**Background**

Our range lacks a small toy quadcopter drone for first pilots to fly at home. It will be flown in living rooms, hit furniture and ceilings, and be handled by children between flights. The transmitter and charger from the present range are sold separately and stay as they are.

**Goals**

- Hover for 6 minutes on a charge, at about 5.5 W and 3.7 V.
- On a charged cell, lift at least 1.5 times its own weight.
- Flip in the air and fly upside down.
- Keep its blades clear of any flat floor, wall or ceiling that it touches lightly.
- Let the pilot tell nose from tail, and show lights on all sides.
- Let the user change the cell without tools.

**Constraints**

- Volume: 100,000 a year.
- Size: at most 155 x 155 x 45 mm, ready to fly.
- Mass: at most 30 g, cell included.
- Knocks: a wall met at 1 m/s must leave no permanent bend. A fall of 1 m onto a hard floor must break nothing.
- Environment: dry rooms.
- Radio: 2.4 GHz, 50 m range with the present transmitter.
- Charger: for one 3.7 V lithium-polymer cell, through a keyed two-pole connector at 2.0 mm pitch, in the 2 A class.
- Toy safety to EN 71-1 and EN IEC 62115.

The maker is a toy firm with its own toolroom, plastics moulding, vacuum forming, spraying, pad printing and assembly lines. Its regular suppliers cover sheet-metal work, turned parts, springs, fasteners, small motors, gears, batteries, cable sets, electronics assembly and packaging.

# The design

**Six minutes in the air**

Mass and flight time pull against each other, so I start there. Hover at 5.5 W for 0.1 h takes 0.55 Wh, which is 150 mAh at 3.7 V. A cell of that size weighs 5 g and would make a toy of 27 g, but six minutes would run it flat. One of 300 mAh would add about 5 g and bring the toy to 32 g, over the limit. So I size the cell for the heaviest toy allowed. At 30 g hover takes 5.5 x (30 / 27)^1.5 = 6.4 W. With a fifth of the charge kept back, six minutes of that need 0.64 Wh / (3.7 V x 0.8) = 216 mAh. I take a cell of 220 mAh, 25 x 17 x 8.8 mm and about 7.3 g. The toy then weighs 29.3 g and hovers at 6.2 W.

Large, slow propellers save power. Four of 53.6 mm sweep 0.0090 m². Holding up 0.287 N then takes 0.287^1.5 / √(2 x 1.2 x 0.0090) = 1.05 W in ideal air, so 6.2 W allows an overall efficiency of 17%, which small brushed motors can reach. At that efficiency 40 mm propellers would need 8.3 W. Geared 80 mm propellers would need less, but with the motors 85 mm apart their tips alone span 165 mm, over the 155 mm allowed. So I use direct drive.

The motors stand on a 76 mm square, which leaves 22 mm between neighbouring blade tips. At 60 mm the rear blades would cut into the canopy.

Each motor is a bought 6 x 15 mm coreless unit with a 0.8 mm shaft. I estimate hover at 17,700 rpm and 0.36 mN m, against 0.5 mN m rated. At 0.7 mN m an ampere that is about 0.5 A in each winding; pulsed at about 75% duty, the four draw near 1.5 A. For the cell I reckon with the whole 6.2 W / 3.7 V = 1.7 A. Full throttle takes about 0.6 mN m, above the rating but below the 1 mN m peak, so it is for climbs of seconds. It should give 11.5 g of thrust a rotor: 46 g for 29.3 g of toy, or 1.57. Two bronze bushes inside each motor carry the rotor, and an internal collar takes the 0.11 N of lift.

Flying upside down settles the blades and the electronics. One transistor a motor would do for upright flight, but the rotors must reverse, so each motor gets a full bridge, sixteen transistors in all. A cambered blade lifts better one way and worse the other. Mine have plain elliptical sections, which work alike both ways.

**Arms that end in feet and guards**

Landing, not lift, sizes the arms. Lift bends an arm root with 0.11 N x 37 mm = 4 N mm. A landing with 4.5 N on one foot, 54 mm out from the root, gives 243 N mm. I want a material that springs back, so the frame is black PA6.

Separate arms screwed to a centre plate would put joints where the bending is greatest. I mould tray, arms, motor holders, feet and guards in one shot, which suits 100,000 a year. The arms are 4.4 mm wide and 4 mm deep at the root, deepen to about 5 mm, and fall away from the tray. Past the motor each runs on into a foot and a tall post with a bowed crossbar. The feet stand about 101 mm apart.

Full rings round the propellers would guard the blade tips on every side. But four rings of the crossbar's 2.1 x 0.8 mm section, each 200 mm round, weigh about 1.5 g before the extra posts that they need. I use 62 degree arcs, but their open sides let a child's finger reach a blade. They must become full rings, moulded apart and clipped on after the canopy, on posts stiff enough for a finger's push. From above and below a finger still gets in, so there the running PP blades must be tested for cuts.

On a floor the feet hold the blades about 30 mm up. A flat wall meets the guards with the blade tips still 4 mm or more away. A ceiling meets the canopy's crown, at 37 mm, and two guards, with the propeller hubs about 2 mm clear.

The mould parts along the undersides of arms, legs and guards. Most faces have 0.5 to 1 degree of draft, and 3 degrees where steel shuts on steel. The cell's straps lie under windows in the tray, so the same steel forms each strap and the window above it. Two slides core the side holes for the canopy screws.

Each holder grips its motor between two pads 5.8 mm apart, 0.2 mm less than the can. The ring is clear of the can elsewhere, so it can spring oval. At stall the pads must resist 1.3 mN m / 3 mm = 0.43 N. Nylon creeps, so their grip has to be tested on aged frames. Two tabs snap over the can's top, and a floor 2.1 mm thick takes the push when the propeller is pressed on.

The propellers are PP, moulded in two hands. Three crush ribs in each bore grip the shaft. Raised dots on the clockwise blades match dots on their arms. White propellers go at the nose and black ones at the tail, so the pilot can read the heading.

**Cell, board and wires**

The cell slides in from the tail, into a bay of 18 x 9.6 mm that leaves the pouch 0.8 mm to swell. A leaf in the tray floor presses it onto the straps, and a sprung tongue hooks 1.4 mm down behind it. I estimate a pull of 9 N to draw it out: firm for a hand, and some 125 times the cell's own weight.

The tray is 4 mm deep with a 1.7 mm rim. The FR4 flight board, 0.8 mm thick, lies on four posts in it, held by four 1.2 x 3.5 mm thread-forming screws. These reach 2.7 mm into the nylon, and 0.7 mm of floor keeps them from the cell. Four ears on the board carry lights out through the canopy's arm openings. A wire aerial of 31 mm, a quarter wave at 2.4 GHz, bends back under the cockpit. The canopy is sprayed ABS with a 1 mm skin, held by two side screws.

Four motors at full throttle draw 3.6 A, and the board limits the cell's current there. The cell gives 25 x 0.22 = 5.5 A. The charger fixes the connector, and its 2 A covers the 1.7 A of hover but a full climb only briefly.

Each motor's two 0.6 mm leads run in an open channel under the arm, pinched by nibs 1 mm apart. They come up beside the board and are soldered to pads on its top face. The power leads are pressed into a comb at the tail, which takes the pull off their solder. For flight the mated connector is pressed up into a sprung clip behind the tray.

Motors go into the frame from above, leads first. The board follows, with aerial and power socket already soldered on, then its screws and the eight motor joints. Next come canopy, side screws and propellers, each holder standing on an anvil. Cell and plug go in last. To change a motor, I take off its propeller and the canopy, unsolder two leads and spread the tabs.

**Against the brief**

The changes I still call for, to the guards, the arms' roots, the cage's underside and the mass, are not in the model that follows, and all of them hold up its release.

- Size: met. The guard ends span 139 x 139 mm, more than the nominal 130 mm class, and the height is 37 mm, within the 155 x 155 x 45 mm allowed; full rings would span 141 mm.
- Mass: not shown as modelled, since an estimated 29.3 g is only 2% under the limit and must be weighed, and not met with the changes: 1.5 g of rings already passes the 0.7 g left, before posts, pad and deeper roots. At least 1 g must come out elsewhere, first from the canopy's 1 mm skin.
- Six minutes at 5.5 W: the time isn't shown yet, the power is not met. With a fifth of the charge kept back, 0.22 Ah x 3.7 V x 0.8 = 0.65 Wh gives 6.3 minutes at 6.2 W, and 6.1 minutes at the 6.4 W of a 30 g toy, so close that a timed flight must settle it. But 6.2 W is 13% over the 5.5 W asked. A 150 mAh cell would keep to 5.5 W only without the full rings, for 4.8 minutes with the same reserve. With their 1.5 g that toy would take 5.5 x (28.5 / 27)^1.5 = 6.0 W, for under 4.5 minutes. Would the buyer take up to 6.4 W?
- Lift of 1.5 times weight: 1.57 by estimate on a charged cell, but only 46 / 30 = 1.53 if the changes bring the toy to 30 g; to be tested.
- Flips and upside-down flight: to be tested. The bridges and blades allow them; the control firmware is separate work.
- Blades clear in light contact: met. A guard post gives about 5 mm a newton and stands a little over 2 mm from the blade, so above roughly 0.4 N on one guard they touch.
- Wall at 1 m/s: to be tested. One guard taking all 0.0147 J sees √(2 x 0.0147 x 200) = 2.4 N, about 0.6 of yield by estimate, but it will hit its blade. The full rings' posts must be sized so that neither stays bent.
- Fall of 1 m: not met by these sums, and my main doubt. A foot gives about 3 mm a newton. Four feet sharing 0.287 J would need 21 mm of travel, and the cell cage is only 9.9 mm up, so it strikes the floor. On a single foot the leg would yield, and √(2 x 0.287 x 333) = 13.8 N would load the arm's root with 13.8 N x 54 mm = 745 N mm, three times a landing. A thicker leg would not spare that root. Cut by the wire channel to a section modulus of about 8 mm³, it would see 745 / 8 = 93 MPa, and even dry PA6 yields near 80 MPa. The brief allows a bend here but no break, so the root must be made deeper, and drops on one foot, guard and crown must show that neither the nylon nor the ABS canopy cracks. The cage needs a foam pad on its underside, to be worked out and dropped with it.
- Nose and tail, lights: met, by white blades ahead, black ones behind and a light at each of the four arms.
- Cell change without tools: met; plug and cell pull out by hand, the cell at about 9 N.
- Dry rooms: met; nothing is sealed.
- Radio range of 50 m: to be tested.
- Charger: the 3.7 V cell and keyed two-pole connector at 2.0 mm suit it. Its charging current isn't in the brief: the buyer must give it, and the cell's supplier allow it for 220 mAh.
- Toy safety: not met while a finger can reach the blades through the guards' open sides. The full rings, their clips and their posts have still to be worked out; the rest is to be tested. The current limit helps with blocked rotors, but one alone draws only 1.3 / 0.7 = 1.9 A. So the firmware, which isn't part of this design, must stop a blocked motor and ease long climbs to the connector's 2 A; heating tests must set the times.
- Volume: moulding and bought motors suit it, but it isn't shown. One shift of 2,000 h a year leaves 72 s a toy, against which moulding and assembly must be timed.

design.py (build123d, millimetres) builds the pieces and their assembly, and ends with product, the parts list, where each made piece names the folder of its shop programs. Its other words: bodies: what moves as one, the first standing still; joins: how the copies of a body hold; joints: a tree, each at 0 in the pose drawn; flexible: thin and springy; cables: drawn only; order: each copy with the way it comes from, and how far; show: about six seconds of the product at work; yearly: how many are made in a year; spec: the ratings, loads, sizes and flows of such a product; drives: what moves each axis; balances: it walks, flies, swims or balances. Part 1 of 2:

FILE: design.py
"""Palm-sized toy quadcopter: a one-piece frame with guards, four coreless motors, a flight board, a cell and a canopy."""
import functools
import math

from build123d import *


# ---- Layout: the nose points to +x. An arm is drawn along +x (r), with s across it, and turned to its corner.
MOTOR_PITCH = 76
MOTOR_R = MOTOR_PITCH / math.sqrt(2)
ARM_ANGLES = (315, 45, 135, 225)  # front right, front left, rear left, rear right
BLADE_ANGLES = (137, 39, 99, 40)
SPINS = (1, -1, 1, -1)  # 1 anticlockwise, seen from above
DRAFT = 1
SHUT_OFF = 3  # draft where mould steel meets mould steel

# ---- Motor, 6 x 15 coreless; its front face is z = 0
MOTOR_D, MOTOR_L, MOTOR_Z = 6, 15, 24
SHAFT_D, SHAFT_OUT = 0.8, 6
CAN_WALL, CAN_EDGE, NOSE_H = 0.25, 0.4, 0.5
SLEEVE_D, SLEEVE_L, BUSH_D, BUSH_L = 2, 11, 1.5, 1.2
MAGNET_D, MAGNET_L, MAGNET_Z = 4.2, 9.5, -0.9
COIL_D, COIL_WALL, COIL_L = 5.2, 0.35, 11
FLANGE_T, COMMUTATOR_D, COMMUTATOR_L = 0.7, 1.3, 1.6
COLLAR_D, COLLAR_PLAY = 1.4, 0.1  # a collar on the flange carries the propeller's lift to the lower bush
END_CAP_L, END_CAP_FLOOR, BRUSH_T, BRUSH_H, TERMINAL_D = 2.4, 0.8, 0.15, 0.6, 0.5
LEAD_S, LEAD_D = 2.05, 0.6  # leads of 32 AWG, one to each side of the holder's floor

# ---- Frame: tray
WALL = 1
TRAY_X, TRAY_Y, TRAY_CORNER = 16.1, 11.4, 4  # half length, half width, corner cut
TAIL_X, TAIL_Y = -20.2, 5.6  # the tray runs on to the tail, where it carries the latch and the clip
TRAY_RIM = 1.7  # it carries the bending from arm to arm
TRAY_Z, TRAY_TOP = 20.3, 24.3
BOARD_Z, BOARD_T = TRAY_TOP, 0.8
BOARD_TOP = BOARD_Z + BOARD_T
BOARD_SIDE = [(14.2, 6.3), (10.2, 8.3), (-10.2, 8.3), (-17.6, 3.8)]  # the left half of the board's outline
EAR_W, EAR_FRONT, EAR_REAR, EAR_CORNER = 3.2, 18.2, 20.2, 0.6  # the board's ears carry the lights out through the canopy's arches
BOARD_SCREWS = [(x, y) for x in (-11.3, 11.3) for y in (-5.2, 5.2)]
POST_D, POST_FLOOR = 2.8, 0.7  # the floor keeps the screw from the cell
SPRUE_AT, SPRUE_HOLE = (2, 4.8), 3.5  # where the sprue is drilled out of the floor
SCREW_D, PILOT_D, CLEAR_D = 1.2, 0.95, 1.4  # thread-forming screws
SCREW_HEAD_D, SCREW_HEAD_H = 2.3, 1
BOARD_SCREW_L, CANOPY_SCREW_L = 3.5, 4  # over two diameters in the plastic
EYE_X, EYE_Z = 2, 23.9  # the canopy screws' axis
BOSS_D, BOSS_IN, BOSS_OUT, BOSS_LEAD_IN = 2.8, 8.6, 11.7, 0.25
COMB_T, COMB_FROM = 1.2, -5.4  # on the tail's rim; it takes the pull off the power leads' solder
COMB_TOP, COMB_SLOT, COMB_FLOOR = 29.4, 0.8, 27.5
CLIP_Y, CLIP_W, CLIP_GAP, CLIP_ROOF = 1.6, 6, 3.1, 26  # holds the mated socket across the tail in flight
CLIP_LIP, CLIP_LIP_W, CLIP_LIP_H = 0.5, 2.4, 1.1

# ---- Frame: cell cage
CELL_L, CELL_W, CELL_T, CELL_EDGE = 25, 17, 8.8, 1.6  # pouch cell 881723 with its taped end
TAPE_L, TAPE_W, TAPE_T = 2, 13, 6.8  # the taped end, over the protection board
CAGE_Z, CAGE_T = 9.9, 0.8
BAY_Y, BAY_FRONT, BAY_EDGE = 9, 13.8, 1.2  # 18 x 9.6 inside: room for a cell 0.5 wider, 0.2 thicker and swollen by 6%
MOUTH, MOUTH_L = 0.3, 0.7  # lead-in at each strap and at the floor's edges
CELL_REAR, CELL_Z = BAY_FRONT - CELL_L, CAGE_Z + CAGE_T
STRAPS = ((-3.4, 2.6), (7.4, 1.8))  # x, width at the bottom
RAIL_W, STOP_Y = 1.2, 2.65
LATCH_ROOT_W, LATCH_TIP_W, LATCH_SLOT, BARB_W = 5.8, 4.2, 0.9, 4  # the tongue points forward, so that a pull on the cell draws its barb down
LATCH_CATCH, LATCH_SET, LATCH_LAND = 1.4, 0.2, 0.5  # the barb's reach below the cell's top, its preload and its land
LATCH_RAMP, LATCH_LEAD_IN = 28, 35  # the cell pulls out at about 9 N
LATCH_RELIEF = 0.8  # the tongue's back falls away to its tip, to stay under the board's parts at full stroke
LEAF_T, LEAF_ROOT = 0.7, -8.2  # between the straps the floor is a leaf that presses the cell onto them
HUMP_Y, HUMP_L, HUMP_W, HUMP_SET = -2.4, 5.7, 2, 0.4

# ---- Frame: arm, side outlines as (r, z)
ARM_BACK = [(17, TRAY_TOP), (20.5, 24.3), (25, 23.8), (31, 22.4), (38, 20.4), (45, 18), (48.5, 17), (51.5, 17.3)]
ARM_BELLY = [(17.2, TRAY_Z), (20, 19.7), (24.5, 18.6), (32, 17.1), (38, 15.8), (43.6, 14.3)]
ARM_GUSSET = [ARM_BELLY[-1], (46.6, 11.9), (50.2, 7.5)]
ARM_ROOT, ARM_HALF, ARM_TAPER, ARM_EDGE = 13, 2.2, 0.5, 0.8
CHANNEL_ROOT, CHANNEL_END, CHANNEL_HALF, NOTCH_END = 13.9, 49.2, 0.85, 15.9  # wire channel under the arm
NIBS, NIB_D, NIB_GAP = ((26, 21.4), (39, 17.7)), 1.6, 1  # pairs of nibs that pinch the two leads, at (r, z)
HOLDER_D, HOLDER_Z, SEAT_D, SEAT_DRAFT = 7.8, 6.9, 5.96, 0.8  # the seat of a 6 mm can
PAD_GAP, PAD_W = 5.8, 2  # two pads grip the can; the ring is clear of it elsewhere, and springs oval
RING_Z, RING_TOP = 19.3, 22.6
STRUT_HALF, STRUT_DRAFT, STRUT_WAIST, STRUT_FLARE, FLOOR_EDGE = 1.65, 1, 1.2, 11, 0.4
TAB_ANGLE, TAB_TOP = 66, 25.5
TAB_BARB, BARB_RAMP, BARB_LAND = 0.45, 0.05, 0.3  # reach onto the can's flat face, rise of the underside, land
BARB_ROOM = 0.25  # over the can, so that the tabs also close on a long motor
BARB_Z = MOTOR_Z + BARB_ROOM
SPINE_SIDE, SPINE_HALF = [(57.1, 22.2), (58.2, 21), (58.4, 15.6), (58.9, 13.6), (60.2, 11.8), (57.1, 11)], 1.05  # the leg runs up the outer strut to the ring
DOT_D, DOT_RISE, ARM_DOT, BLADE_DOT = 1.4, 0.3, 3, 2  # a dot on each clockwise arm and blade, at that point of its outline
LEG_INSIDE = [(57, 15.4), (57.9, 13.5), (60.6, 11.8), (66, 8.9), (69.5, 7.1), (71.9, 6.6), (74, 7.6), (75.6, 9.5),
              (78, 13.1), (80.5, 18.6), (81.9, 24.5), (82.5, 28.7), (82.9, 31.3), (83.8, 32.7), (85.1, 33.5)]
LEG_OUTSIDE = [(72.6, 0), (75.8, 4.2), (78.5, 8.2), (81, 13), (82.8, 19.3), (83.7, 26), (84.1, 30), (84.6, 31.5), (85.7, 32.3)]
LEG_UNDER = [(57, 6.9), (60.5, 7.5), (63, 7.1), (65.8, 5.9), (68.1, 4.6), (69.2, 3), (69.9, 0)]
LEG_HALF, LEG_DRAFT, LEG_EDGE = 1.25, 0.8, 0.5
GUARD_R, GUARD_Z, GUARD_SWEEP, GUARD_TILT = 31.8, 33.5, 62, 16
GUARD_T, GUARD_IN, GUARD_OUT, GUARD_END = 0.8, 1.3, 0.8, 1.2  # thickness, width to each side at the post, width at the ends
PIP_D, PIP_R, PIP_TOP = 0.8, 31.6, 34.5

# ---- Propeller; the hub's foot is z = 0
PROP_Z, HUB_D, HUB_H, CAP_D, BLADE_Z = 26.3, 2.9, 7, 3.4, 5.1
PROP_BORE, PROP_BORE_L, BORE_LEAD_IN = 1, 4.1, 0.3
RIB_D, RIB_CIRCLE = 0.36, 0.75  # three crush ribs grip the 0.8 mm shaft and spare the hub
# radius, chord, thickness, blade angle
BLADE = [(1, 1.9, 1.3, 18), (4, 3, 1.1, 18), (8, 5.7, 1, 17), (13, 7.5, 0.9, 15), (18, 7.2, 0.9, 13), (23, 5.3, 0.8, 12), (26.8, 2.7, 0.8, 11)]

# ---- Canopy
SKIN = 1
RIM_Z, RIM_TILT, KEEL_Z = 20, 2.3, 17.5
# x, half width at the keel, half width and height of the shoulder, height of the crown
HULL = [(-11, 13.9, 10.4, 32.6, 32.9), (-4, 13.9, 10.6, 32.7, 33), (3, 13.7, 10.5, 32.3, 32.9), (9.5, 13.2, 9.9, 31, 31.9),
        (15, 11.9, 8.6, 28.9, 30.3), (20, 9.3, 6.4, 26.3, 28.1), (25, 5.8, 3.9, 23.4, 25.4), (30.5, 2.1, 1.6, 20.3, 22)]
# across a flank from keel to shoulder: share of the way in, share of the way up
FLANK = [(0, 0), (0.04, 0.25), (0.16, 0.48), (0.52, 0.68), (0.8, 0.82), (1, 0.94)]
PROW_X, PROW_RAKE, PROW_ANGLE, PROW_EDGE, PROW_BLEND = 29.6, 22, 58, 2.2, 1
# x, half width and height of the roof's edge, height of the crown
COCKPIT = [(-14.5, 1.5, 32.2, 32.5), (-12, 2.6, 34.1, 34.5), (-8.3, 3.6, 35.7, 36.3), (-4, 4.3, 36.4, 37), (2, 4.5, 35.9, 36.6),
           (8.5, 4.1, 34.2, 35.1), (15, 3, 31.6, 32.4), (20, 1.8, 28.7, 29.2), (23.5, 0.9, 25.4, 25.7)]
COCKPIT_DEPTH, COCKPIT_FLARE = 5.5, 30
POD_SIDE = [(-1.6, KEEL_Z), (-8.6, 33.4), (-24.9, 33.4), (-27.6, KEEL_Z)]  # its slanted front is the step in the flank
POD_CORNERS, POD_EDGE = (1.8, 5.5), 1.4
POD_PLAN = [(1, 14.9), (-12, 15.6), (-29, 10.2)]
POD_LEAN = [(KEEL_Z - 1, 0), (25, 0.7), (35, 4.9)]  # z, how far the side has come in
FIN_SIDE = [(-7, 30), (-7, 36.4), (-21.6, 36), (-24, 30)]
FIN_HALF, FIN_DRAFT, FIN_CORNER, FIN_EDGE = 3.3, 14, 2.6, 0.6
# across an arm from the body's middle outward: inner foot, springing, crown, springing, outer foot
FRONT_ARCH = [(-2.6, KEEL_Z), (-2.45, 24.4), (-0.2, 25.9), (2.6, 24.6), (4, KEEL_Z)]
REAR_ARCH = [(-2.6, KEEL_Z), (-2.45, 24.4), (0.6, 26.5), (3.2, 24.6), (5.6, KEEL_Z)]
EYE_D, EYE_OUT, EYE_SEAT, EYE_BORE = 4, 13.8, 12.8, 2.5
REST_XS, REST_T, REST_IN = (-7, 6.5), 0.9, 10.7  # ribs that stand on the tray's rim

# ---- Wire pads on the board
MOTOR_PAD_X, MOTOR_PAD_YS, MOTOR_PAD_SIZE = 8.2, (7, 4.8), (2.2, 1.3)  # lap pads on the top face, open to the iron
LEAD_RISE_XS, LEAD_RISE_Y = (5.9, 5.1), 9  # where the motor leads come up, between the board and the tray's rim
POWER_PAD_X, POWER_PAD_Y, POWER_PAD_HOLE = -16, 1.3, 0.8
AERIAL_X, AERIAL_HOLE = 12.9, 0.6
AERIAL_D, AERIAL_CORE, AERIAL_RISE, AERIAL_BEND, AERIAL_RUN = 1, 0.4, 3, 3.5, 21.5  # a quarter wave at 2.4 GHz

# ---- Power socket and plug, two keyed poles at 2.0 mm like Molex 51006 and 51005; z runs from the leads to the mouth
POLE_PITCH, POWER_LEAD_D, PIN_D, CRIMP_D = 2, 1, 0.5, 1.1
SOCKET_TAIL, SOCKET_SHROUD, SOCKET_WALL = (3.8, 2, 4.6), (5, 3.2, 6.6), 0.5  # width, thickness, length
WINDOW_W, WINDOW_L, WINDOW_Z, KEY_W, KEY_H = 1.1, 2.6, 7.4, 0.8, 0.25
PLUG_Z, PLUG_L, PLUG_GRIP, PLUG_HEAD, PIN_L = 7.4, 6.2, 0.04, 2.4, 2  # the head stays outside, for the fingers
THUMB_W, THUMB_L = 2.6, 1.4  # notch in the socket's mouth
SOCKET_PLACE = Pos(-17.7, -13, 15.5) * Rot(0, 0, -55) * Rot(0, 132, 0) * Rot(0, 0, 27)  # as it hangs under the tail, to be plugged in
POWER_HEADING, POWER_BEND = 205, 3.2  # from the pads to the comb
POWER_LOOPS = {1: [(-23.4, -4.6, 26), (-22, -8, 20.6)], -1: [(-22, -6.9, 26.2), (-20.2, -8.8, 21)]}

UP = (Align.CENTER, Align.CENTER, Align.MIN)
DOWN = (Align.CENTER, Align.CENTER, Align.MAX)


def tan(degrees):
    return math.tan(math.radians(degrees))


def wedge(x0, x1, half, z0, z1, draft, taper=0.0, datum=(0, 0)):
    """A block about y = 0, half wide at datum (x, z), that narrows upward by draft and toward +x by taper (degrees)."""
    with BuildPart() as block:
        for z in (z0, z1):
            a, b = (half - (x - datum[0]) * tan(taper) - (z - datum[1]) * tan(draft) for x in (x0, x1))
            with BuildSketch(Plane.XY.offset(z)):
                Polygon((x0, -a), (x1, -b), (x1, b), (x0, a), align=None)
        loft(ruled=True)
    return block.part


def cheek_edges(part):
    """The outlines of a slab's two side faces."""
    sides = [f for f in part.faces().sort_by(Axis.Y) if abs(f.normal_at().Y) > 0.8]
    return ShapeList(edge for face in sides for edge in face.edges())


def octagon(x, y, corner):
    return [(x, y - corner), (x - corner, y), (corner - x, y), (-x, y - corner), (-x, corner - y), (corner - x, -y), (x - corner, -y), (x, corner - y)]


def tray_plan(inset=0.0):
    """The tray's outline; inset by the rim, that of its room."""
    x, y, tail = TRAY_X - inset, TRAY_Y - inset, (TAIL_X + inset, TAIL_Y - inset)
    side = [(x, y - TRAY_CORNER), (x - TRAY_CORNER, y), (TRAY_CORNER - x, y), tail]
    return side + [(x, -y) for x, y in side[::-1]]


def dot():
    """A round-topped dot that stands out of a face through the origin."""
    with BuildPart() as stud:
        with Locations((0, 0, DOT_RISE)):
            Cylinder(DOT_D / 2, 2.5 * DOT_RISE, align=DOWN)
        fillet(stud.edges().group_by(Axis.Z)[-1], DOT_RISE / 2)
    return stud.part


# ================================================================ Frame
@functools.cache
def holder_cone(top=TAB_TOP, bottom=HOLDER_Z):
    """The drafted outside of a motor holder."""
    radius = lambda z: HOLDER_D / 2 + (RING_Z - z) * tan(DRAFT / 2)
    with BuildPart() as cone:
        with Locations((MOTOR_R, 0, bottom)):
            Cone(radius(bottom), radius(top), top - bottom, align=UP)
    return cone.part


@functools.cache
def strut_slab():
    """The slab, in line with the arm, in which a holder's floor and two struts lie; it flares toward both, and the floor's lower edges are broken."""
    with BuildPart() as slab:
        for z, cut in ((HOLDER_Z - FLOOR_EDGE, 2 * FLOOR_EDGE), (HOLDER_Z + FLOOR_EDGE, 0), (TAB_TOP + 1, 0)):
            waist = STRUT_HALF - cut + (z - HOLDER_Z) * tan(STRUT_DRAFT)
            end = waist + (HOLDER_D - STRUT_WAIST) * tan(STRUT_FLARE)
            side = [(-HOLDER_D, -end), (-STRUT_WAIST, -waist), (STRUT_WAIST, -waist), (HOLDER_D, -end)]
            with BuildSketch(Plane((MOTOR_R, 0, z))):
                Polygon(*side, *[(-x, -y) for x, y in side], align=None)
        loft(ruled=True)
    return slab.part


@functools.cache
def pad_band():
    """The band, across the arm, in which a holder's two pads and barbs lie."""
    with BuildPart() as band:
        with Locations(Location((MOTOR_R, 0, 0), (0, 0, 90))):
            add(wedge(-HOLDER_D, HOLDER_D, PAD_W / 2, RING_Z - 1, TAB_TOP + 1, SHUT_OFF, datum=(0, MOTOR_Z)))
    return band.part


@functools.cache
def seat_relief():
    """The drafted bore beside the pads: the struts grip the can at its foot only."""
    depth = TAB_TOP - MOTOR_Z + MOTOR_L
    with BuildPart() as relief:
        with Locations((MOTOR_R, 0, MOTOR_Z - MOTOR_L)):
            Cone(SEAT_D / 2, SEAT_D / 2 + depth * tan(SEAT_DRAFT), depth, align=UP)
        add(pad_band(), mode=Mode.SUBTRACT)
    return relief.part


@functools.cache
def channel():
    """The wire channel, open below, from the tray's inside to the holder."""
    with BuildPart() as room:
        with BuildSketch(Plane.XZ):
            with BuildLine():
                roof = Spline(*[(r, z - WALL) for r, z in ARM_BACK], tangents=((1, 0), (3, 1)))
                Polyline(roof @ 1, (ARM_BACK[-1][0], 0), (CHANNEL_ROOT, 0), (CHANNEL_ROOT, TRAY_TOP - WALL), roof @ 0)
            make_face()
        extrude(amount=ARM_HALF, both=True)
        add(wedge(CHANNEL_ROOT, CHANNEL_END, CHANNEL_HALF, 1, TRAY_TOP, DRAFT, datum=(0, TRAY_Z)), mode=Mode.INTERSECT)
        split(bisect_by=Plane((CHANNEL_END, 0, HOLDER_Z), z_dir=(-1, 0, -tan(SHUT_OFF))))
        with Locations(*[(r, way * (NIB_GAP + NIB_D) / 2, z) for r, z in NIBS for way in (-1, 1)]):
            Cone(NIB_D / 2 - 4 * tan(DRAFT), NIB_D / 2 + 4 * tan(DRAFT), 8, mode=Mode.SUBTRACT)
    return room.part


@functools.cache
def beam():
    """The arm from the tray to the holder, before its channel is cut."""
    with BuildPart() as arm:
        with BuildSketch(Plane.XZ):
            with BuildLine():
                back = Spline(*ARM_BACK, tangents=((1, 0), (3, 1)))
                Spline(*ARM_BELLY)
                Spline(*ARM_GUSSET)
                Polyline(back @ 1, (ARM_BACK[-1][0], ARM_GUSSET[-1][1]), ARM_GUSSET[-1])
                Polyline(ARM_BELLY[0], (ARM_ROOT, TRAY_Z), (ARM_ROOT, TRAY_TOP), back @ 0)
            make_face()
        extrude(amount=2 * ARM_HALF, both=True)
        add(wedge(0, MOTOR_R, ARM_HALF, 0, TAB_TOP, DRAFT, ARM_TAPER, (ARM_ROOT, TRAY_Z)), mode=Mode.INTERSECT)
        fillet(cheek_edges(arm.part).filter_by(lambda e: e.center().Z > TRAY_Z and abs((e % 0.5).Z) < 0.5 and (e @ 0.5).Z > TRAY_Z + 0.5), ARM_EDGE)
    return arm.part


@functools.cache
def leg():
    """Leg, foot and guard post: one flat horn with rounded edges."""
    with BuildPart() as horn:
        with BuildSketch(Plane.XZ) as side:
            with BuildLine():
                inside = Spline(*LEG_INSIDE)
                outside = Spline(*LEG_OUTSIDE)
                TangentArc(inside @ 1, outside @ 1, tangent=inside % 1)
                Line(LEG_OUTSIDE[0], LEG_UNDER[-1])
                Spline(*LEG_UNDER)
                Line(LEG_UNDER[0], LEG_INSIDE[0])
            make_face()
            fillet(side.vertices().group_by(Axis.Y)[0], ARM_EDGE)
        extrude(amount=2 * LEG_HALF, both=True)
        add(wedge(MOTOR_R, 2 * MOTOR_R, LEG_HALF, -1, PIP_TOP + 1, LEG_DRAFT), mode=Mode.INTERSECT)
        fillet(cheek_edges(horn.part).filter_by(lambda e: e.center().X > LEG_UNDER[0][0] + 0.1), LEG_EDGE)
    return horn.part


@functools.cache
def spine():
    """The rib in which the leg blends into the holder's outer strut."""
    with BuildPart() as rib:
        with BuildSketch(Plane.XZ):
            with BuildLine():
                blend = Spline(*SPINE_SIDE[1:-1])
                Polyline(blend @ 1, SPINE_SIDE[-1], SPINE_SIDE[0], blend @ 0)
            make_face()
        extrude(amount=2 * LEG_HALF, both=True)
        add(wedge(MOTOR_R, 2 * MOTOR_R, SPINE_HALF, 0, TAB_TOP, LEG_DRAFT, datum=(0, SPINE_SIDE[-1][1])), mode=Mode.INTERSECT)
        fillet(cheek_edges(rib.part).filter_by(lambda e: e.length > 5 and e.center().X > SPINE_SIDE[1][0]), 0.8 * LEG_EDGE)
    return rib.part


GUARD_PLANE = Plane((MOTOR_R + GUARD_R, 0, GUARD_Z), x_dir=(1, 0, tan(GUARD_TILT)), z_dir=(-tan(GUARD_TILT), 0, 1))


@functools.cache
def crossbar():
    """The flat, bowed bar on top of a guard post; its ends narrow and droop."""
    end = lambda way, side: Vector(GUARD_R + side * GUARD_END / 2, 0).rotate(Axis.Z, way * GUARD_SWEEP / 2) - Vector(GUARD_R, 0)
    with BuildPart() as bar:
        with BuildSketch(GUARD_PLANE) as plan:
            with BuildLine():
                ThreePointArc(end(-1, -1), (-GUARD_IN, 0), end(1, -1))
                ThreePointArc(end(-1, 1), (GUARD_OUT, 0), end(1, 1))
                for way in (-1, 1):
                    Line(end(way, -1), end(way, 1))
            make_face()
            fillet(plan.vertices(), 0.4 * GUARD_END)
        extrude(amount=GUARD_T / 2, both=True)
        fillet(bar.faces().filter_by(GUARD_PLANE).edges(), 0.45 * GUARD_T)
        with Locations((MOTOR_R + PIP_R, 0, GUARD_Z)):  # pip over the post
            Cone(PIP_D / 2, 0.4 * PIP_D, PIP_TOP - GUARD_Z, align=UP)
    return bar.part


@functools.cache
def limb():
    """One arm with its motor holder, leg and guard."""
    seat_z = MOTOR_Z - MOTOR_L
    with BuildPart() as crown:  # what is cut from the holder's top, so that two tabs stand
        for turn in (0, 180):
            with BuildSketch(Plane((MOTOR_R, 0, RING_TOP)).rotated((0, 0, turn))):
                Polygon((0, 0), (HOLDER_D * tan(TAB_ANGLE / 2), -HOLDER_D), (HOLDER_D, 0), (HOLDER_D * tan(TAB_ANGLE / 2), HOLDER_D), align=None)
            extrude(amount=TAB_TOP - RING_TOP + 1, taper=-DRAFT)
    with BuildPart() as arm:
        add(holder_cone())
        add(crown.part, mode=Mode.SUBTRACT)
        add(beam())
        add(leg())
        add(spine())
        add(holder_cone(RING_Z, 0) - strut_slab(), mode=Mode.SUBTRACT)  # the two windows
        pad, barb, land = PAD_GAP / 2, MOTOR_D / 2 - TAB_BARB, BARB_Z + BARB_RAMP
        with BuildSketch(Plane.XZ):  # pads, barbs over the can's shoulder, lead-in
            with Locations((MOTOR_R, 0)):
                Polygon((0, seat_z), (pad, seat_z), (pad, BARB_Z), (barb, land), (barb, land + BARB_LAND),
                        (MOTOR_D / 2 + 0.1, TAB_TOP), (0, TAB_TOP), align=None)
        revolve(axis=Axis((MOTOR_R, 0, 0), (0, 0, 1)), mode=Mode.SUBTRACT)
        add(seat_relief(), mode=Mode.SUBTRACT)
        add(crossbar())
    return arm.part


@functools.cache
def bay(grow=0.0):
    """The cell's room, open to the tail and upward; grown by a wall, it is the cage's outside."""
    floor, top = CELL_Z - grow, TRAY_TOP + 2
    with BuildPart() as room:
        for z in (floor, top):
            lean = grow + (z - CELL_Z) * tan(DRAFT)
            with BuildSketch(Plane.XY.offset(z)):
                Polygon((-TRAY_X, -BAY_Y - lean), (BAY_FRONT + lean, -BAY_Y - lean), (BAY_FRONT + lean, BAY_Y + lean), (-TRAY_X, BAY_Y + lean), align=None)
        loft(ruled=True)
        fillet(room.edges().group_by(Axis.Z)[0].sort_by(Axis.X)[1:], BAY_EDGE + grow)
    return room.part


@functools.cache
def cage_bars():
    """Straps, keel rail and the two stops, drawn upward: the same steel forms each bar and the window above it."""
    (rear, _), (front, _) = STRAPS
    with BuildPart() as bars:
        for x, width in STRAPS:
            with Locations(Location((x, 0, 0), (0, 0, 90))):
                add(wedge(-TRAY_Y, TRAY_Y, width / 2, CAGE_Z - 1, TRAY_TOP, -SHUT_OFF, datum=(0, CAGE_Z)))
        add(wedge(rear, front, RAIL_W / 2, CAGE_Z - 1, TRAY_TOP, -SHUT_OFF, datum=(0, CAGE_Z)))
        with Locations((0, -STOP_Y), (0, STOP_Y)):
            add(wedge(front, TRAY_X, RAIL_W / 2, CAGE_Z - 1, TRAY_TOP, -SHUT_OFF, datum=(0, CAGE_Z)))
    return bars.part


@functools.cache
def mouths():
    """The lead-in at the rear edge of each strap, and at the floor's edge that follows it."""
    with BuildPart() as cut:
        for x, width in STRAPS:
            for ahead, grow in ((-MOUTH_L / 2, 1.5 * MOUTH), (1.5 * MOUTH_L, -MOUTH / 2)):
                with BuildSketch(Plane((x - width / 2 + ahead, 0, CAGE_Z), x_dir=(0, 1, 0), z_dir=(1, 0, tan(SHUT_OFF)))) as section:
                    half, floor, top = BAY_Y + grow, CAGE_T - grow, TRAY_TOP - CAGE_Z
                    Polygon((-half, floor), (half, floor), (half + top * tan(DRAFT), top), (-half - top * tan(DRAFT), top), align=None)
                    fillet(section.vertices().group_by(Axis.Y)[0], BAY_EDGE + grow)
            loft(ruled=True)
        add(cage_bars(), mode=Mode.INTERSECT)
        for x, width in STRAPS:
            edge = x + width / 2 + (TRAY_Z - CAGE_Z) * tan(SHUT_OFF)
            with BuildSketch(Plane.XZ):
                Polygon((edge - MOUTH_L / 2, TRAY_Z), (edge + MOUTH_L, TRAY_Z), (edge - MOUTH_L / 2, TRAY_Z + 1.5 * MOUTH), align=None)
            extrude(amount=BAY_Y, both=True)
    return cut.part


def barb_outline():
    """The latch's barb from the side: lead-in, land, and the ramp that bears on the rounded rear edge of the cell's body."""
    ramp, top = math.radians(LATCH_RAMP), CELL_Z + CELL_T
    touch_x = CELL_REAR + TAPE_L + CELL_EDGE * (1 - math.sin(ramp))
    touch_z = top - CELL_EDGE * (1 - math.cos(ramp)) - LATCH_SET
    foot, tip = ((touch_x + (z - touch_z) / tan(LATCH_RAMP), z) for z in (top - LATCH_CATCH, top))
    heel = (foot[0] - LATCH_LAND, foot[1])
    return [(heel[0] - (TRAY_Z - heel[1]) / tan(LATCH_LEAD_IN), TRAY_Z), heel, foot, tip, (tip[0], TRAY_Z)]


@functools.cache
def tray_room():
    """The room in the tray above its floor, with a notch at each arm where the leads come up."""
    with BuildPart() as room:
        with BuildSketch(Plane.XY.offset(TRAY_Z + WALL)):
            Polygon(*tray_plan(TRAY_RIM), align=None)
        extrude(amount=TRAY_TOP - TRAY_Z, taper=-DRAFT / 2)
        with Locations(*[Rot(0, 0, a) for a in ARM_ANGLES]):
            add(wedge(ARM_ROOT, NOTCH_END, CHANNEL_HALF + 0.05, TRAY_Z + WALL, TRAY_TOP + WALL, -DRAFT, datum=(0, TRAY_Z + WALL)))
    return room.part


def power_plane(side):
    """The upright plane in which a power lead bends from its pad to the comb."""
    heading = Vector(1, 0, 0).rotate(Axis.Z, POWER_HEADING)
    return Plane((POWER_PAD_X, side * POWER_PAD_Y, BOARD_TOP), x_dir=heading, z_dir=heading.cross(Vector(0, 0, 1)))


@functools.cache
def comb():
    """Stands on the tray's rear rim; each power lead is pressed into a slot with a flared mouth."""
    floor, top, half = COMB_FLOOR - BOARD_TOP, COMB_TOP - BOARD_TOP, COMB_SLOT / 2
    with BuildPart() as wall:
        with BuildSketch(Plane.XY.offset(TRAY_TOP)):
            with Locations((TAIL_X + 0.1, COMB_FROM)):
                Rectangle(COMB_T, TAIL_Y - 0.5 - COMB_FROM, align=Align.MIN)
        extrude(amount=COMB_TOP - TRAY_TOP, taper=DRAFT / 2)
        for side in (-1, 1):
            plane = power_plane(side)
            with BuildSketch(Plane(plane.origin, x_dir=-plane.z_dir, z_dir=plane.x_dir)):
                Polygon((-half, floor), (half, floor), (half, top - 0.5), (half + 0.2, top), (-half - 0.2, top), (-half, top - 0.5), align=None)
            extrude(amount=2 * POWER_BEND, mode=Mode.SUBTRACT)
    return wall.part


@functools.cache
def clip():
    """A sprung jaw behind the tail's rim, open below: the mated socket is pressed up into it, across the tail and inside the canopy."""
    jaw, roof = TAIL_X - CLIP_GAP, CLIP_ROOF + WALL
    with BuildPart() as hook:
        with BuildSketch(Plane.XZ.offset(-CLIP_Y)) as side:
            Polygon((TAIL_X + COMB_T / 2, CLIP_ROOF), (TAIL_X + COMB_T / 2, roof), (jaw - WALL + 0.1, roof), (jaw - WALL, TRAY_Z),
                    (jaw, TRAY_Z), (jaw + 0.1, CLIP_ROOF), align=None)
            fillet(side.vertices().sort_by_distance((jaw - WALL, roof, 0))[0], WALL)
        extrude(amount=CLIP_W / 2, both=True)
        add(wedge(-TRAY_X * 2, 0, CLIP_W / 2 - 0.05, TRAY_Z - 1, roof + 1, DRAFT / 2, datum=(0, TRAY_Z)).moved(Pos(0, CLIP_Y)), mode=Mode.INTERSECT)
        add(clip_window(), mode=Mode.SUBTRACT)
        with BuildSketch(Plane.XZ.offset(-CLIP_Y)):
            Polygon((jaw - WALL / 2, TRAY_Z), (jaw, TRAY_Z), (jaw + CLIP_LIP, TRAY_Z + CLIP_LIP_H / 2), (jaw, TRAY_Z + CLIP_LIP_H),
                    (jaw - WALL / 2, TRAY_Z + CLIP_LIP_H), align=None)
        extrude(amount=CLIP_LIP_W / 2, both=True)
    return hook.part


@functools.cache
def clip_window():
    """The window in the clip's roof, through which the lip is moulded."""
    with BuildPart() as window:
        with BuildSketch(Plane.XY.offset(TRAY_Z + CLIP_LIP_H / 2)):
            with Locations((TAIL_X - CLIP_GAP, CLIP_Y)):
                Rectangle(CLIP_GAP / 2, CLIP_LIP_W, align=(Align.MIN, Align.CENTER))
        extrude(amount=COMB_TOP - TRAY_Z, taper=-DRAFT)
    return window.part


@functools.cache
def make_frame():
    with BuildPart() as cage:
        add(bay(CAGE_T))
        add(cage_bars(), mode=Mode.INTERSECT)
        split(bisect_by=Plane.XY.offset(TRAY_Z), keep=Keep.BOTTOM)
    with BuildPart() as frame:
        with BuildSketch(Plane.XY.offset(TRAY_Z)):
            Polygon(*tray_plan(), align=None)
        extrude(amount=TRAY_TOP - TRAY_Z, taper=DRAFT / 2)
        with Locations(*[Rot(0, 0, a) for a in ARM_ANGLES]):
            add(limb())
        (r0, z0), (r, z), (r1, z1) = ARM_BACK[ARM_DOT - 1:ARM_DOT + 2]
        with Locations(*[Rot(0, 0, a) * Pos(r, 0, z) * Rot(0, math.degrees(math.atan2(z0 - z1, r1 - r0)), 0) for a, way in zip(ARM_ANGLES, SPINS) if way < 0]):
            add(dot())
        add(tray_room(), mode=Mode.SUBTRACT)
        with Locations(*[Rot(0, 0, a) for a in ARM_ANGLES]):
            add(channel(), mode=Mode.SUBTRACT)
        add(cage.part)
        add(cage_bars() & bay(), mode=Mode.SUBTRACT)
        add(mouths(), mode=Mode.SUBTRACT)
        # sprung tongue, rooted in the tail's rim, whose barb keeps the cell in
        barb, root = barb_outline(), TAIL_X + TRAY_RIM
        with BuildSketch(Plane.XY.offset(TRAY_Z)) as slot:
            for grow, mode in ((LATCH_SLOT, Mode.ADD), (0, Mode.SUBTRACT)):
                tip, wide, narrow = barb[-1][0] + grow, LATCH_ROOT_W / 2 + grow, LATCH_TIP_W / 2 + grow
                Polygon((root, -wide), (tip, -narrow), (tip, narrow), (root, wide), align=None, mode=mode)
            fillet(slot.vertices().group_by(Axis.X)[0], 0.4 * LATCH_SLOT)
        extrude(amount=WALL, mode=Mode.SUBTRACT)
        with BuildSketch(Plane.XZ):
            Polygon(*barb, align=None)
        extrude(amount=BARB_W / 2, both=True)
        with BuildSketch(Plane.XZ):
            back = TRAY_Z + WALL
            Polygon((barb[0][0], back), (barb[-1][0], back - LATCH_RELIEF), (barb[-1][0], back), align=None)
        extrude(amount=LATCH_ROOT_W / 2, both=True, mode=Mode.SUBTRACT)
        # leaf and hump that press the cell onto the straps, whatever its thickness
        (rear, _), (front, _) = STRAPS
        with BuildSketch(Plane.YZ.offset(rear)):
            Polygon((LEAF_ROOT, TRAY_Z + WALL), (LEAF_ROOT + WALL, TRAY_Z + LEAF_T), (0, TRAY_Z + LEAF_T), (0, TRAY_Z + WALL), align=None)
        extrude(amount=front - rear, mode=Mode.SUBTRACT)
        with BuildSketch(Plane.XZ.offset(-HUMP_Y)):
            with BuildLine():
                middle = (rear + front) / 2
                arc = ThreePointArc((middle - HUMP_L / 2, TRAY_Z), (middle, CELL_Z + CELL_T - HUMP_SET), (middle + HUMP_L / 2, TRAY_Z))
                Line(arc @ 1, arc @ 0)
            make_face()
        extrude(amount=HUMP_W / 2, both=True)
        add(comb())
        add(clip())
        with Locations((*SPRUE_AT, TRAY_Z + WALL)):
            Hole(SPRUE_HOLE / 2, WALL)
        # posts for the board
        with Locations(*[(x, y, TRAY_Z + WALL) for x, y in BOARD_SCREWS]):
            Cone(POST_D / 2 + 0.05, POST_D / 2, BOARD_Z - TRAY_Z - WALL, align=UP)
        with Locations(*[(x, y, BOARD_Z) for x, y in BOARD_SCREWS]):
            CounterSinkHole(PILOT_D / 2, CLEAR_D / 2, BOARD_Z - TRAY_Z - POST_FLOOR, 90)
        # bosses for the canopy screws
        for way in (-1, 1):
            with BuildSketch(Plane.XZ.offset(way * BOSS_IN)):
                with BuildLine():
                    top = CenterArc((EYE_X, EYE_Z), BOSS_D / 2, 2, 176)
                    Polyline(top @ 1, (EYE_X - BOSS_D / 2 - 0.1, TRAY_Z), (EYE_X + BOSS_D / 2 + 0.1, TRAY_Z), top @ 0)
                make_face()
            extrude(amount=way * (BOSS_OUT - BOSS_IN))
        crowns = frame.edges().filter_by(GeomType.CIRCLE).filter_by(lambda e: abs(abs(e.center().Y) - BOSS_OUT) < 0.01 and abs(e.center().X - EYE_X) < 0.1)
        chamfer(crowns, BOSS_LEAD_IN)
        for way in (-1, 1):
            with Locations(Plane((EYE_X, way * BOSS_OUT, EYE_Z), z_dir=(0, way, 0))):
                CounterSinkHole(PILOT_D / 2, CLEAR_D / 2, BOSS_OUT - BOSS_IN, 90)
    return frame.part


# ================================================================ Canopy
def shrunk(rows, wall):
    """The rows of the room inside a lofted body: each size less the wall, measured square to the surface."""
    out = []
    for k, row in enumerate(rows):
        a, b = rows[max(k - 1, 0)], rows[min(k + 1, len(rows) - 1)]
        out.append((row[0], *(row[i] - wall * math.hypot(1, (b[i] - a[i]) / (b[0] - a[0])) for i in range(1, len(row)))))
    return out


@functools.cache
def hull(wall=0.0):
    """The fore body: full flanks, a hollow under each shoulder, a crowned deck and a raked prow."""
    keel = KEEL_Z - wall
    with BuildPart() as prow:
        for z in (keel - 1, keel + 21):
            tip = PROW_X - (z - KEEL_Z) * tan(PROW_RAKE) + PROW_EDGE * (1 / math.sin(math.radians(PROW_ANGLE)) - 1) - 1.1 * wall / math.sin(math.radians(PROW_ANGLE))
            with BuildSketch(Plane.XY.offset(z)) as plan:
                Polygon((tip, 0), (tip - 50, 50 * tan(PROW_ANGLE)), (tip - 50, -50 * tan(PROW_ANGLE)), align=None)
                fillet(plan.vertices().sort_by(Axis.X)[-1], PROW_EDGE - wall)
        loft(ruled=True)
    run = [0, 3.5, 6.8, 9.9, 12, 13.9, 15.6, 18.6, 22]  # the same spacing in every section keeps the loft fair
    spacing = run + [2 * run[-1] - v for v in run[-2::-1]]
    with BuildPart() as body:
        for x, foot, half, shoulder, crown in shrunk(HULL, wall):
            side = [(foot + (half - foot) * a, KEEL_Z + (shoulder - KEEL_Z) * b - wall * (b == 0)) for a, b in FLANK]
            side += [(0.86 * half, shoulder), (0.5 * half, shoulder + 0.7 * (crown - shoulder))]
            with BuildSketch(Plane.YZ.offset(x)):
                with BuildLine():
                    arch = Edge.make_spline([(y, z, 0) for y, z in (*side, (0, crown), *[(-y, z) for y, z in side[::-1]])], parameters=spacing)
                    add(arch)
                    Line(arch @ 1, arch @ 0)
                make_face()
        loft()
        add(prow.part, mode=Mode.INTERSECT)
        if not wall:
            fillet(body.edges().filter_by(lambda e: e.center().X > HULL[-3][0] and max((e @ 0).Z, (e @ 1).Z) > KEEL_Z + 1 and abs((e @ 0).Y - (e @ 1).Y) > 0.5), PROW_BLEND)
    return body.part


@functools.cache
def cockpit(wall=0.0):
    """The raised cockpit: a crowned roof on flaring sides."""
    with BuildPart() as body:
        for x, half, edge, crown in shrunk(COCKPIT[1:-1] if wall else COCKPIT, wall):
            half += wall * tan(COCKPIT_FLARE)
            foot = (half + COCKPIT_DEPTH * tan(COCKPIT_FLARE), edge - COCKPIT_DEPTH)
            with BuildSketch(Plane.YZ.offset(x)) as section:
                with BuildLine():
                    ThreePointArc((half, edge), (0, crown), (-half, edge))
                    Polyline((-half, edge), (-foot[0], foot[1]), foot, (half, edge))
                make_face()
                fillet(section.vertices().group_by(Axis.Y)[-1], FIN_EDGE)
        loft()
    return body.part


def side_slab(outline, corners, wall):
    """A side outline (foot, two top corners, foot) with its corners rounded, less the wall, drawn across the canopy."""
    with BuildPart() as slab:
        with BuildSketch(Plane.XZ) as side:
            (x0, z0), front, rear, (x1, _) = outline
            Polygon(*outline, align=None)
            for corner, radius in zip((front, rear), corners):
                fillet(side.vertices().sort_by_distance((*corner, 0))[0], radius)
            if wall:
                offset(amount=-wall)
        extrude(amount=20, both=True)
    return slab.part


@functools.cache
def pod(wall=0.0):
    """The wider rear body."""
    (x0, _), front, rear, (x1, _) = POD_SIDE
    sunk = [(x0 + (x0 - front[0]) * 0.1, KEEL_Z - 0.1 * (front[1] - KEEL_Z)), front, rear, (x1 + (x1 - rear[0]) * 0.1, KEEL_Z - 0.1 * (rear[1] - KEEL_Z))]
    with BuildPart() as body:
        for z, lean in POD_LEAN:
            side = [(x, y - lean - wall * (1 + lean / 30)) for x, y in POD_PLAN]
            with BuildSketch(Plane.XY.offset(z)):
                with BuildLine():
                    ThreePointArc(*side)
                    ThreePointArc(*[(x, -y) for x, y in side])
                    for x, y in (side[0], side[-1]):
                        Line((x, y), (x, -y))
                make_face()
        loft()
        add(side_slab(sunk, POD_CORNERS, wall), mode=Mode.INTERSECT)
        fillet(cheek_edges(body.part).filter_by(lambda e: e.center().Z > KEEL_Z + 1), max(POD_EDGE - wall, 0.4))
    return body.part


@functools.cache
def fin(wall=0.0):
    """The spine behind the cockpit."""
    with BuildPart() as body:
        add(side_slab(FIN_SIDE, (FIN_CORNER / 2, FIN_CORNER), wall))
        add(wedge(-30, 0, FIN_HALF - wall, 29, 38, FIN_DRAFT, datum=(0, FIN_SIDE[0][1])), mode=Mode.INTERSECT)
        if not wall:
            fillet(cheek_edges(body.part).filter_by(lambda e: e.center().Z > FIN_SIDE[0][1] + 0.5), FIN_EDGE)
    return body.part


@functools.cache
def canopy_body(wall=0.0):
    """The canopy as a solid; with a wall, the room inside it."""
    with BuildPart() as body:
        for shape in (hull, pod, cockpit, fin):
            add(shape(wall))
    return body.part


@functools.cache
def arches():
    """The openings for the four arms."""
    with BuildPart() as cut:
        for angle in ARM_ANGLES:
            along = Vector(1, 0, 0).rotate(Axis.Z, angle)
            outline = FRONT_ARCH if along.X > 0 else REAR_ARCH
            way = 1 if along.X * along.Y < 0 else -1
            points = [(way * s, z) for s, z in outline]
            with BuildSketch(Plane(along * ARM_ROOT, x_dir=(-along.Y, along.X, 0), z_dir=along)):
                with BuildLine():
                    Polyline(points[4], points[0], points[1])
                    ThreePointArc(*points[1:4])
                    Line(points[3], points[4])
                make_face()
            extrude(amount=ARM_ROOT, dir=along)
    return cut.part


@functools.cache
def eyes():
    """The raised rings round the two side screws."""
    with BuildPart() as rings:
        for way in (-1, 1):
            with Locations(Plane((EYE_X, way * (EYE_SEAT - 0.6), EYE_Z), z_dir=(0, way, 0))):
                Cone(EYE_D / 2 + 0.05, EYE_D / 2, EYE_OUT - EYE_SEAT + 0.6, align=UP)
        fillet(rings.edges().filter_by(lambda e: abs(e.bounding_box().center().Y) > EYE_OUT - 0.01), 0.3)
    return rings.part


@functools.cache
def eye_holes():
    with BuildPart() as holes:
        for way in (-1, 1):
            with Locations(Plane((EYE_X, way * BOSS_OUT, EYE_Z), z_dir=(0, way, 0))):
                Cylinder(CLEAR_D / 2, EYE_SEAT - BOSS_OUT, align=UP)
            with Locations(Plane((EYE_X, way * EYE_SEAT, EYE_Z), z_dir=(0, way, 0))):
                Cylinder(EYE_BORE / 2, EYE_OUT - EYE_SEAT, align=UP)
    return holes.part


@functools.cache
def canopy_room():
    """The room inside the canopy, less four rest ribs and the two pads that the screws draw against the frame's bosses."""
    with BuildPart() as room:
        add(canopy_body(SKIN))
        for way in (-1, 1):
            with BuildSketch(Plane.XZ.offset(way * BOSS_OUT)):
                with BuildLine():
                    foot = CenterArc((EYE_X, EYE_Z), EYE_D / 2 + 0.2, 182, 176)
                    Polyline(foot @ 1, (EYE_X + EYE_D / 2 + 0.4, EYE_Z + 5), (EYE_X - EYE_D / 2 - 0.4, EYE_Z + 5), foot @ 0)
                make_face()
            extrude(amount=way * 3, mode=Mode.SUBTRACT)
        for x in REST_XS:
            for way in (-1, 1):
                with BuildSketch(Plane.XY.offset(TRAY_TOP)):
                    with Locations((x, way * (REST_IN + 3))):
                        Rectangle(REST_T, 6)
                extrude(amount=10, taper=-DRAFT / 2, mode=Mode.SUBTRACT)
    return room.part


RIM_PLANE = Plane((0, 0, RIM_Z), x_dir=(1, 0, -tan(RIM_TILT)), z_dir=(tan(RIM_TILT), 0, 1))


@functools.cache
def make_canopy():
    with BuildPart() as canopy:
        add(canopy_body())
        split(bisect_by=RIM_PLANE)
        add(canopy_room(), mode=Mode.SUBTRACT)
        add(arches(), mode=Mode.SUBTRACT)
        add(eyes())
        add(eye_holes(), mode=Mode.SUBTRACT)
    return canopy.part


# ================================================================ Propellers
@functools.cache
def make_propeller_ccw():
    """Lifts when it turns anticlockwise, seen from above; its blades have no camber, so it also pushes in reverse."""
    with BuildPart() as blade:
        for radius, chord, thickness, angle in BLADE:
            with BuildSketch(Plane.YZ.offset(radius)):
                with Locations((0, BLADE_Z)):
                    Ellipse(chord / 2, thickness / 2, rotation=angle)
        loft()
    with BuildPart() as propeller:
        with BuildSketch(Plane.XZ):
            with BuildLine():
                neck = (HUB_D / 2 + 0.05, BLADE_Z - 1.2)
                Polyline((0, HUB_H), (0, 0), (HUB_D / 2, 0), neck)
                Spline(neck, (CAP_D / 2, BLADE_Z), (0.36 * CAP_D, HUB_H - 0.6), (0, HUB_H), tangents=((0.2, 1), (-1, 0)))
            make_face()
        revolve(axis=Axis.Z)
        with PolarLocations(0, 2):
            add(blade.part)
        with BuildSketch():
            Circle(PROP_BORE / 2)
            with PolarLocations((RIB_CIRCLE + RIB_D) / 2, 3):
                Circle(RIB_D / 2, mode=Mode.SUBTRACT)
        extrude(amount=PROP_BORE_L, mode=Mode.SUBTRACT)
        Cone(PROP_BORE / 2 + 0.1, PROP_BORE / 2 + 0.1 - BORE_LEAD_IN, 2 * BORE_LEAD_IN, align=UP, mode=Mode.SUBTRACT)
    return propeller.part


@functools.cache
def make_propeller_cw():
    with BuildPart() as propeller:
        add(mirror(make_propeller_ccw(), Plane.XZ, mode=Mode.PRIVATE))
        radius, _, thickness, angle = BLADE[BLADE_DOT]
        with PolarLocations(0, 2):  # dotted blades go on dotted arms
            add(Pos(radius, 0, BLADE_Z) * Rot(-angle, 0, 0) * Pos(0, 0, thickness / 2) * dot())
    return propeller.part


# ================================================================ Flight board
def ear_reach(angle):
    return EAR_FRONT if math.cos(math.radians(angle)) > 0 else EAR_REAR


def make_flight_board():
    with BuildPart() as board:
        with BuildSketch() as plan:
            Polygon(*BOARD_SIDE, *[(x, -y) for x, y in BOARD_SIDE[::-1]], align=None)
            for angle in ARM_ANGLES:
                Rectangle(ear_reach(angle), EAR_W, rotation=angle, align=(Align.MIN, Align.CENTER))
            fillet(plan.vertices(), EAR_CORNER)
            with Locations(*BOARD_SCREWS):
                Circle(CLEAR_D / 2, mode=Mode.SUBTRACT)
            with Locations((AERIAL_X, 0)):
                Circle(AERIAL_HOLE / 2, mode=Mode.SUBTRACT)
            with Locations((POWER_PAD_X, -POWER_PAD_Y), (POWER_PAD_X, POWER_PAD_Y)):
                Circle(POWER_PAD_HOLE / 2, mode=Mode.SUBTRACT)
        extrude(amount=BOARD_T)
    return board.part


def make_aerial():
    """Stands in its pad at the origin and lies back under the cockpit."""
    with BuildPart() as aerial:
        with BuildLine(Plane.XZ):
            FilletPolyline((0, 0), (0, AERIAL_RISE + AERIAL_BEND), (-AERIAL_BEND - AERIAL_RUN, AERIAL_RISE + AERIAL_BEND), radius=AERIAL_BEND)
        with BuildSketch():
            Circle(AERIAL_D / 2)
        sweep()
        Cylinder(AERIAL_CORE / 2, BOARD_T + 0.3, align=DOWN)
    return aerial.part


# ================================================================ Motor, bought as a unit
def ring(outer, inner, top, length):
    with BuildPart() as tube:
        with BuildSketch(Plane.XY.offset(top)):
            Circle(outer / 2)
            Circle(inner / 2, mode=Mode.SUBTRACT)
        extrude(amount=-length)
    return tube.part


def make_motor_can():
    with BuildPart() as can:
        Cylinder(MOTOR_D / 2, MOTOR_L, align=DOWN)
        fillet(can.edges().group_by(Axis.Z)[-1], CAN_EDGE)
        with Locations((0, 0, -2 * CAN_WALL)):
            Cylinder(MOTOR_D / 2 - CAN_WALL, MOTOR_L, align=DOWN, mode=Mode.SUBTRACT)
        Hole(SLEEVE_D / 2)
        with PolarLocations(0.3 * MOTOR_D, 3):  # dimples in the front face
            Hole(0.35, CAN_WALL)
    return can.part


def make_motor_sleeve():
    return ring(SLEEVE_D, BUSH_D, NOSE_H, SLEEVE_L)


def make_motor_bush():
    return ring(BUSH_D, SHAFT_D + 0.04, 0, BUSH_L)


def make_motor_magnet():
    return ring(MAGNET_D, SLEEVE_D, MAGNET_Z, MAGNET_L)


def make_motor_coil():
    return ring(COIL_D, COIL_D - 2 * COIL_WALL, MAGNET_Z, COIL_L)


def make_motor_commutator():
    foot, collar = MAGNET_Z - COIL_L, NOSE_H - SLEEVE_L - COLLAR_PLAY
    with BuildPart() as commutator:
        add(ring(COLLAR_D, SHAFT_D, collar, collar - foot))
        add(ring(COIL_D - 2 * COIL_WALL, SHAFT_D, foot + FLANGE_T, FLANGE_T))
        add(ring(COMMUTATOR_D, SHAFT_D, foot, COMMUTATOR_L))
    return commutator.part


def make_motor_shaft():
    with BuildPart() as shaft:
        with Locations((0, 0, SHAFT_OUT)):
            Cylinder(SHAFT_D / 2, SHAFT_OUT + MOTOR_L - END_CAP_FLOOR - 0.05, align=DOWN)
        chamfer(shaft.edges().filter_by(GeomType.CIRCLE), 0.1)
    return shaft.part


def make_motor_end_cap():
    with BuildPart() as cap:
        with Locations((0, 0, -MOTOR_L)):
            Cylinder(MOTOR_D / 2 - CAN_WALL, END_CAP_L, align=UP)
        with Locations((0, 0, END_CAP_FLOOR - MOTOR_L)):
            Cylinder(LEAD_S + LEAD_D / 2, END_CAP_L, align=UP, mode=Mode.SUBTRACT)
        with Locations(*[(0, way * LEAD_S, END_CAP_FLOOR - MOTOR_L) for way in (-1, 1)]):
            Hole(TERMINAL_D / 2, END_CAP_FLOOR)
    return cap.part


def make_motor_brush():
    """A terminal through the end cap, and a leaf from it that bears on the commutator."""
    lean = math.degrees(math.asin((COMMUTATOR_D + BRUSH_T) / 2 / LEAD_S))
    with BuildPart() as brush:
        with Locations((0, LEAD_S, -MOTOR_L)):
            Cylinder(TERMINAL_D / 2, END_CAP_L, align=UP)
        with Locations(Location((0, LEAD_S, END_CAP_L - MOTOR_L), (0, 0, lean))):
            Box(BRUSH_T, LEAD_S + 0.4, BRUSH_H, align=(Align.CENTER, Align.MAX, Align.MAX))
    return brush.part


# ================================================================ Cell, plug, socket and screws, bought
def make_cell():
    """Its taped end, where the leads leave, is x = 0."""
    with BuildPart() as cell:
        with Locations((TAPE_L, 0, 0)):
            Box(CELL_L - TAPE_L, CELL_W, CELL_T, align=(Align.MIN, Align.CENTER, Align.MIN))
        fillet(cell.edges(), CELL_EDGE)
        with BuildSketch(Plane.XZ):
            RectangleRounded(TAPE_L + 2 * CELL_EDGE, TAPE_T, CELL_EDGE / 2, align=Align.MIN)
        extrude(amount=TAPE_W / 2, both=True)
    return cell.part


def poles(z=0):
    return [(way * POLE_PITCH / 2, 0, z) for way in (-1, 1)]

def make_power_socket():
    width, thickness, length = SOCKET_SHROUD
    with BuildPart() as socket:
        Box(*SOCKET_TAIL, align=UP)
        with Locations((0, 0, SOCKET_TAIL[2])):
            Box(*SOCKET_SHROUD, align=UP)
        with Locations((0, 0, PLUG_Z)):
            Box(width - 2 * SOCKET_WALL, thickness - 2 * SOCKET_WALL, length, align=UP, mode=Mode.SUBTRACT)
        with Locations((0, thickness / 2 - SOCKET_WALL, PLUG_Z)):
            Box(KEY_W, 2 * KEY_H, length, align=UP, mode=Mode.SUBTRACT)
        with Locations(*poles()):
            Cylinder(CRIMP_D / 2, PLUG_Z, align=UP, mode=Mode.SUBTRACT)
        with Locations(*poles(WINDOW_Z)):  # windows for the contacts' lances
            Box(WINDOW_W, thickness, WINDOW_L, align=(Align.CENTER, Align.MAX, Align.CENTER), mode=Mode.SUBTRACT)
        with Locations((0, 0, SOCKET_TAIL[2] + length)):
            Box(THUMB_W, thickness, THUMB_L, align=(Align.CENTER, Align.MAX, Align.MAX), mode=Mode.SUBTRACT)
    return socket.part


def make_socket_pin():
    with BuildPart() as pin:
        Cylinder(CRIMP_D / 2, PLUG_Z, align=UP)
        Cylinder(PIN_D / 2, PLUG_Z + PIN_L, align=UP)
    return pin.part


def power_lead(side):
    """From its pad at the board's rear edge through the comb, in a loop through the tail, and down beside the cell's way to the socket."""
    plane, pole = power_plane(side), SOCKET_PLACE * Pos(side * POLE_PITCH / 2, 0, 0)
    pad, crest = plane.origin, plane.from_local_coords((POWER_BEND, POWER_BEND, 0))
    with BuildPart() as lead:
        with BuildLine():
            TangentArc(pad, crest, tangent=(0, 0, 1))
            Spline(crest, *POWER_LOOPS[side], pole.position, tangents=(plane.x_dir, pole.z_axis.direction), tangent_scalars=(1, 1))
        with BuildSketch(Plane(pad)):
            Circle(POWER_LEAD_D / 2)
        sweep()
        with Locations(pad):
            Cylinder(PIN_D / 2, BOARD_T + 0.2, align=DOWN)
    return lead.part


def make_red_power_lead():
    return power_lead(-1)


def make_black_power_lead():
    return power_lead(1)


def make_cell_plug():
    width, thickness, _ = SOCKET_SHROUD
    with BuildPart() as plug:
        Box(width - 2 * SOCKET_WALL + PLUG_GRIP, thickness - 2 * SOCKET_WALL, PLUG_L, align=UP)
        with Locations((0, thickness / 2 - SOCKET_WALL, 0)):
            Box(KEY_W - 0.1, 2 * KEY_H - 0.1, PLUG_L, align=UP)
        with Locations((0, 0, PLUG_L)):
            Box(width, thickness, PLUG_HEAD, align=DOWN)
        with Locations(*poles()):
            Cylinder(CRIMP_D / 2, PLUG_L, align=UP, mode=Mode.SUBTRACT)
    return plug.part


def make_plug_contact():
    with BuildPart() as contact:
        Cylinder(CRIMP_D / 2, PLUG_L, align=UP)
        Cylinder(PIN_D / 2, PIN_L + 0.5, align=UP, mode=Mode.SUBTRACT)
    return contact.part


def screw(length):
    """A cross-recessed pan-head screw for plastics."""
    with BuildPart() as part:
        Cylinder(SCREW_HEAD_D / 2, SCREW_HEAD_H, align=UP)
        fillet(part.edges().group_by(Axis.Z)[-1], 0.4 * SCREW_HEAD_H)
        point = 0.8 * SCREW_D
        Cylinder(SCREW_D / 2, length - point, align=DOWN)
        with Locations((0, 0, -length)):
            Cone(0.1, SCREW_D / 2, point, align=UP)
        with Locations((0, 0, SCREW_HEAD_H)):
            for turn in (0, 90):
                Box(SCREW_D, 0.25 * SCREW_D, 0.6 * SCREW_HEAD_H, rotation=(0, 0, turn), align=DOWN, mode=Mode.SUBTRACT)
    return part.part


def make_board_screw():
    return screw(BOARD_SCREW_L)


def make_canopy_screw():
    return screw(CANOPY_SCREW_L)


# ================================================================ Assembly
def corner(angle, z):
    return Rot(0, 0, angle) * Pos(MOTOR_R, 0, z)


if __name__ == "__main__":
    motors = [corner(a, MOTOR_Z) for a in ARM_ANGLES]
    hubs = [corner(a, PROP_Z) * Rot(0, 0, b - a) for a, b in zip(ARM_ANGLES, BLADE_ANGLES)]
    assembly = Compound(children=[
        Location() * make_frame(),  # Frame-1
        Location() * make_canopy(),  # Canopy-1
        *[place * make_motor_can() for place in motors],  # Motor can
        *[place * make_motor_sleeve() for place in motors],  # Motor sleeve
        *[place * Pos(0, 0, z) * make_motor_bush() for place in motors for z in (NOSE_H, NOSE_H - SLEEVE_L + BUSH_L)],  # Motor bush
        *[place * make_motor_magnet() for place in motors],  # Motor magnet
        *[place * make_motor_end_cap() for place in motors],  # Motor end cap
        *[place * Rot(0, 0, turn) * make_motor_brush() for place in motors for turn in (0, 180)],  # Motor brush
        *[place * make_motor_shaft() for place in motors],  # Motor shaft
        *[place * make_motor_coil() for place in motors],  # Motor coil
        *[place * make_motor_commutator() for place in motors],  # Motor commutator
        hubs[0] * make_propeller_ccw(),  # White propeller CCW-1
        hubs[1] * make_propeller_cw(),  # White propeller CW-1
        hubs[2] * make_propeller_ccw(),  # Black propeller CCW-1
        hubs[3] * make_propeller_cw(),  # Black propeller CW-1
        Pos(0, 0, BOARD_Z) * make_flight_board(),  # Flight board-1
        Pos(AERIAL_X, 0, BOARD_TOP) * make_aerial(),  # Aerial-1
        *[Pos(x, y, BOARD_TOP) * make_board_screw() for x, y in BOARD_SCREWS],  # Board screw
        *[Pos(EYE_X, way * EYE_SEAT, EYE_Z) * Rot(-90 * way, 0, 0) * make_canopy_screw() for way in (-1, 1)],  # Canopy screw
        Pos(CELL_REAR, 0, CELL_Z) * make_cell(),  # Cell-1
        SOCKET_PLACE * make_power_socket(),  # Power socket-1
        *[SOCKET_PLACE * Pos(pole) * make_socket_pin() for pole in poles()],  # Socket pin
        Location() * make_red_power_lead(),  # Red power lead-1
        Location() * make_black_power_lead(),  # Black power lead-1
        SOCKET_PLACE * Pos(0, 0, PLUG_Z) * make_cell_plug(),  # Cell plug-1
        *[SOCKET_PLACE * Pos(pole) * make_plug_contact() for pole in poles(PLUG_Z)],  # Plug contact
    ])


def waypoint(place, point, way):
    """A point of a cable and its direction there, given in the coordinates of place."""
    at = (place * Pos(point)).position
    return ["frame", list(at), list(((place * Pos(Vector(point) + Vector(way))).position - at).normalized())]
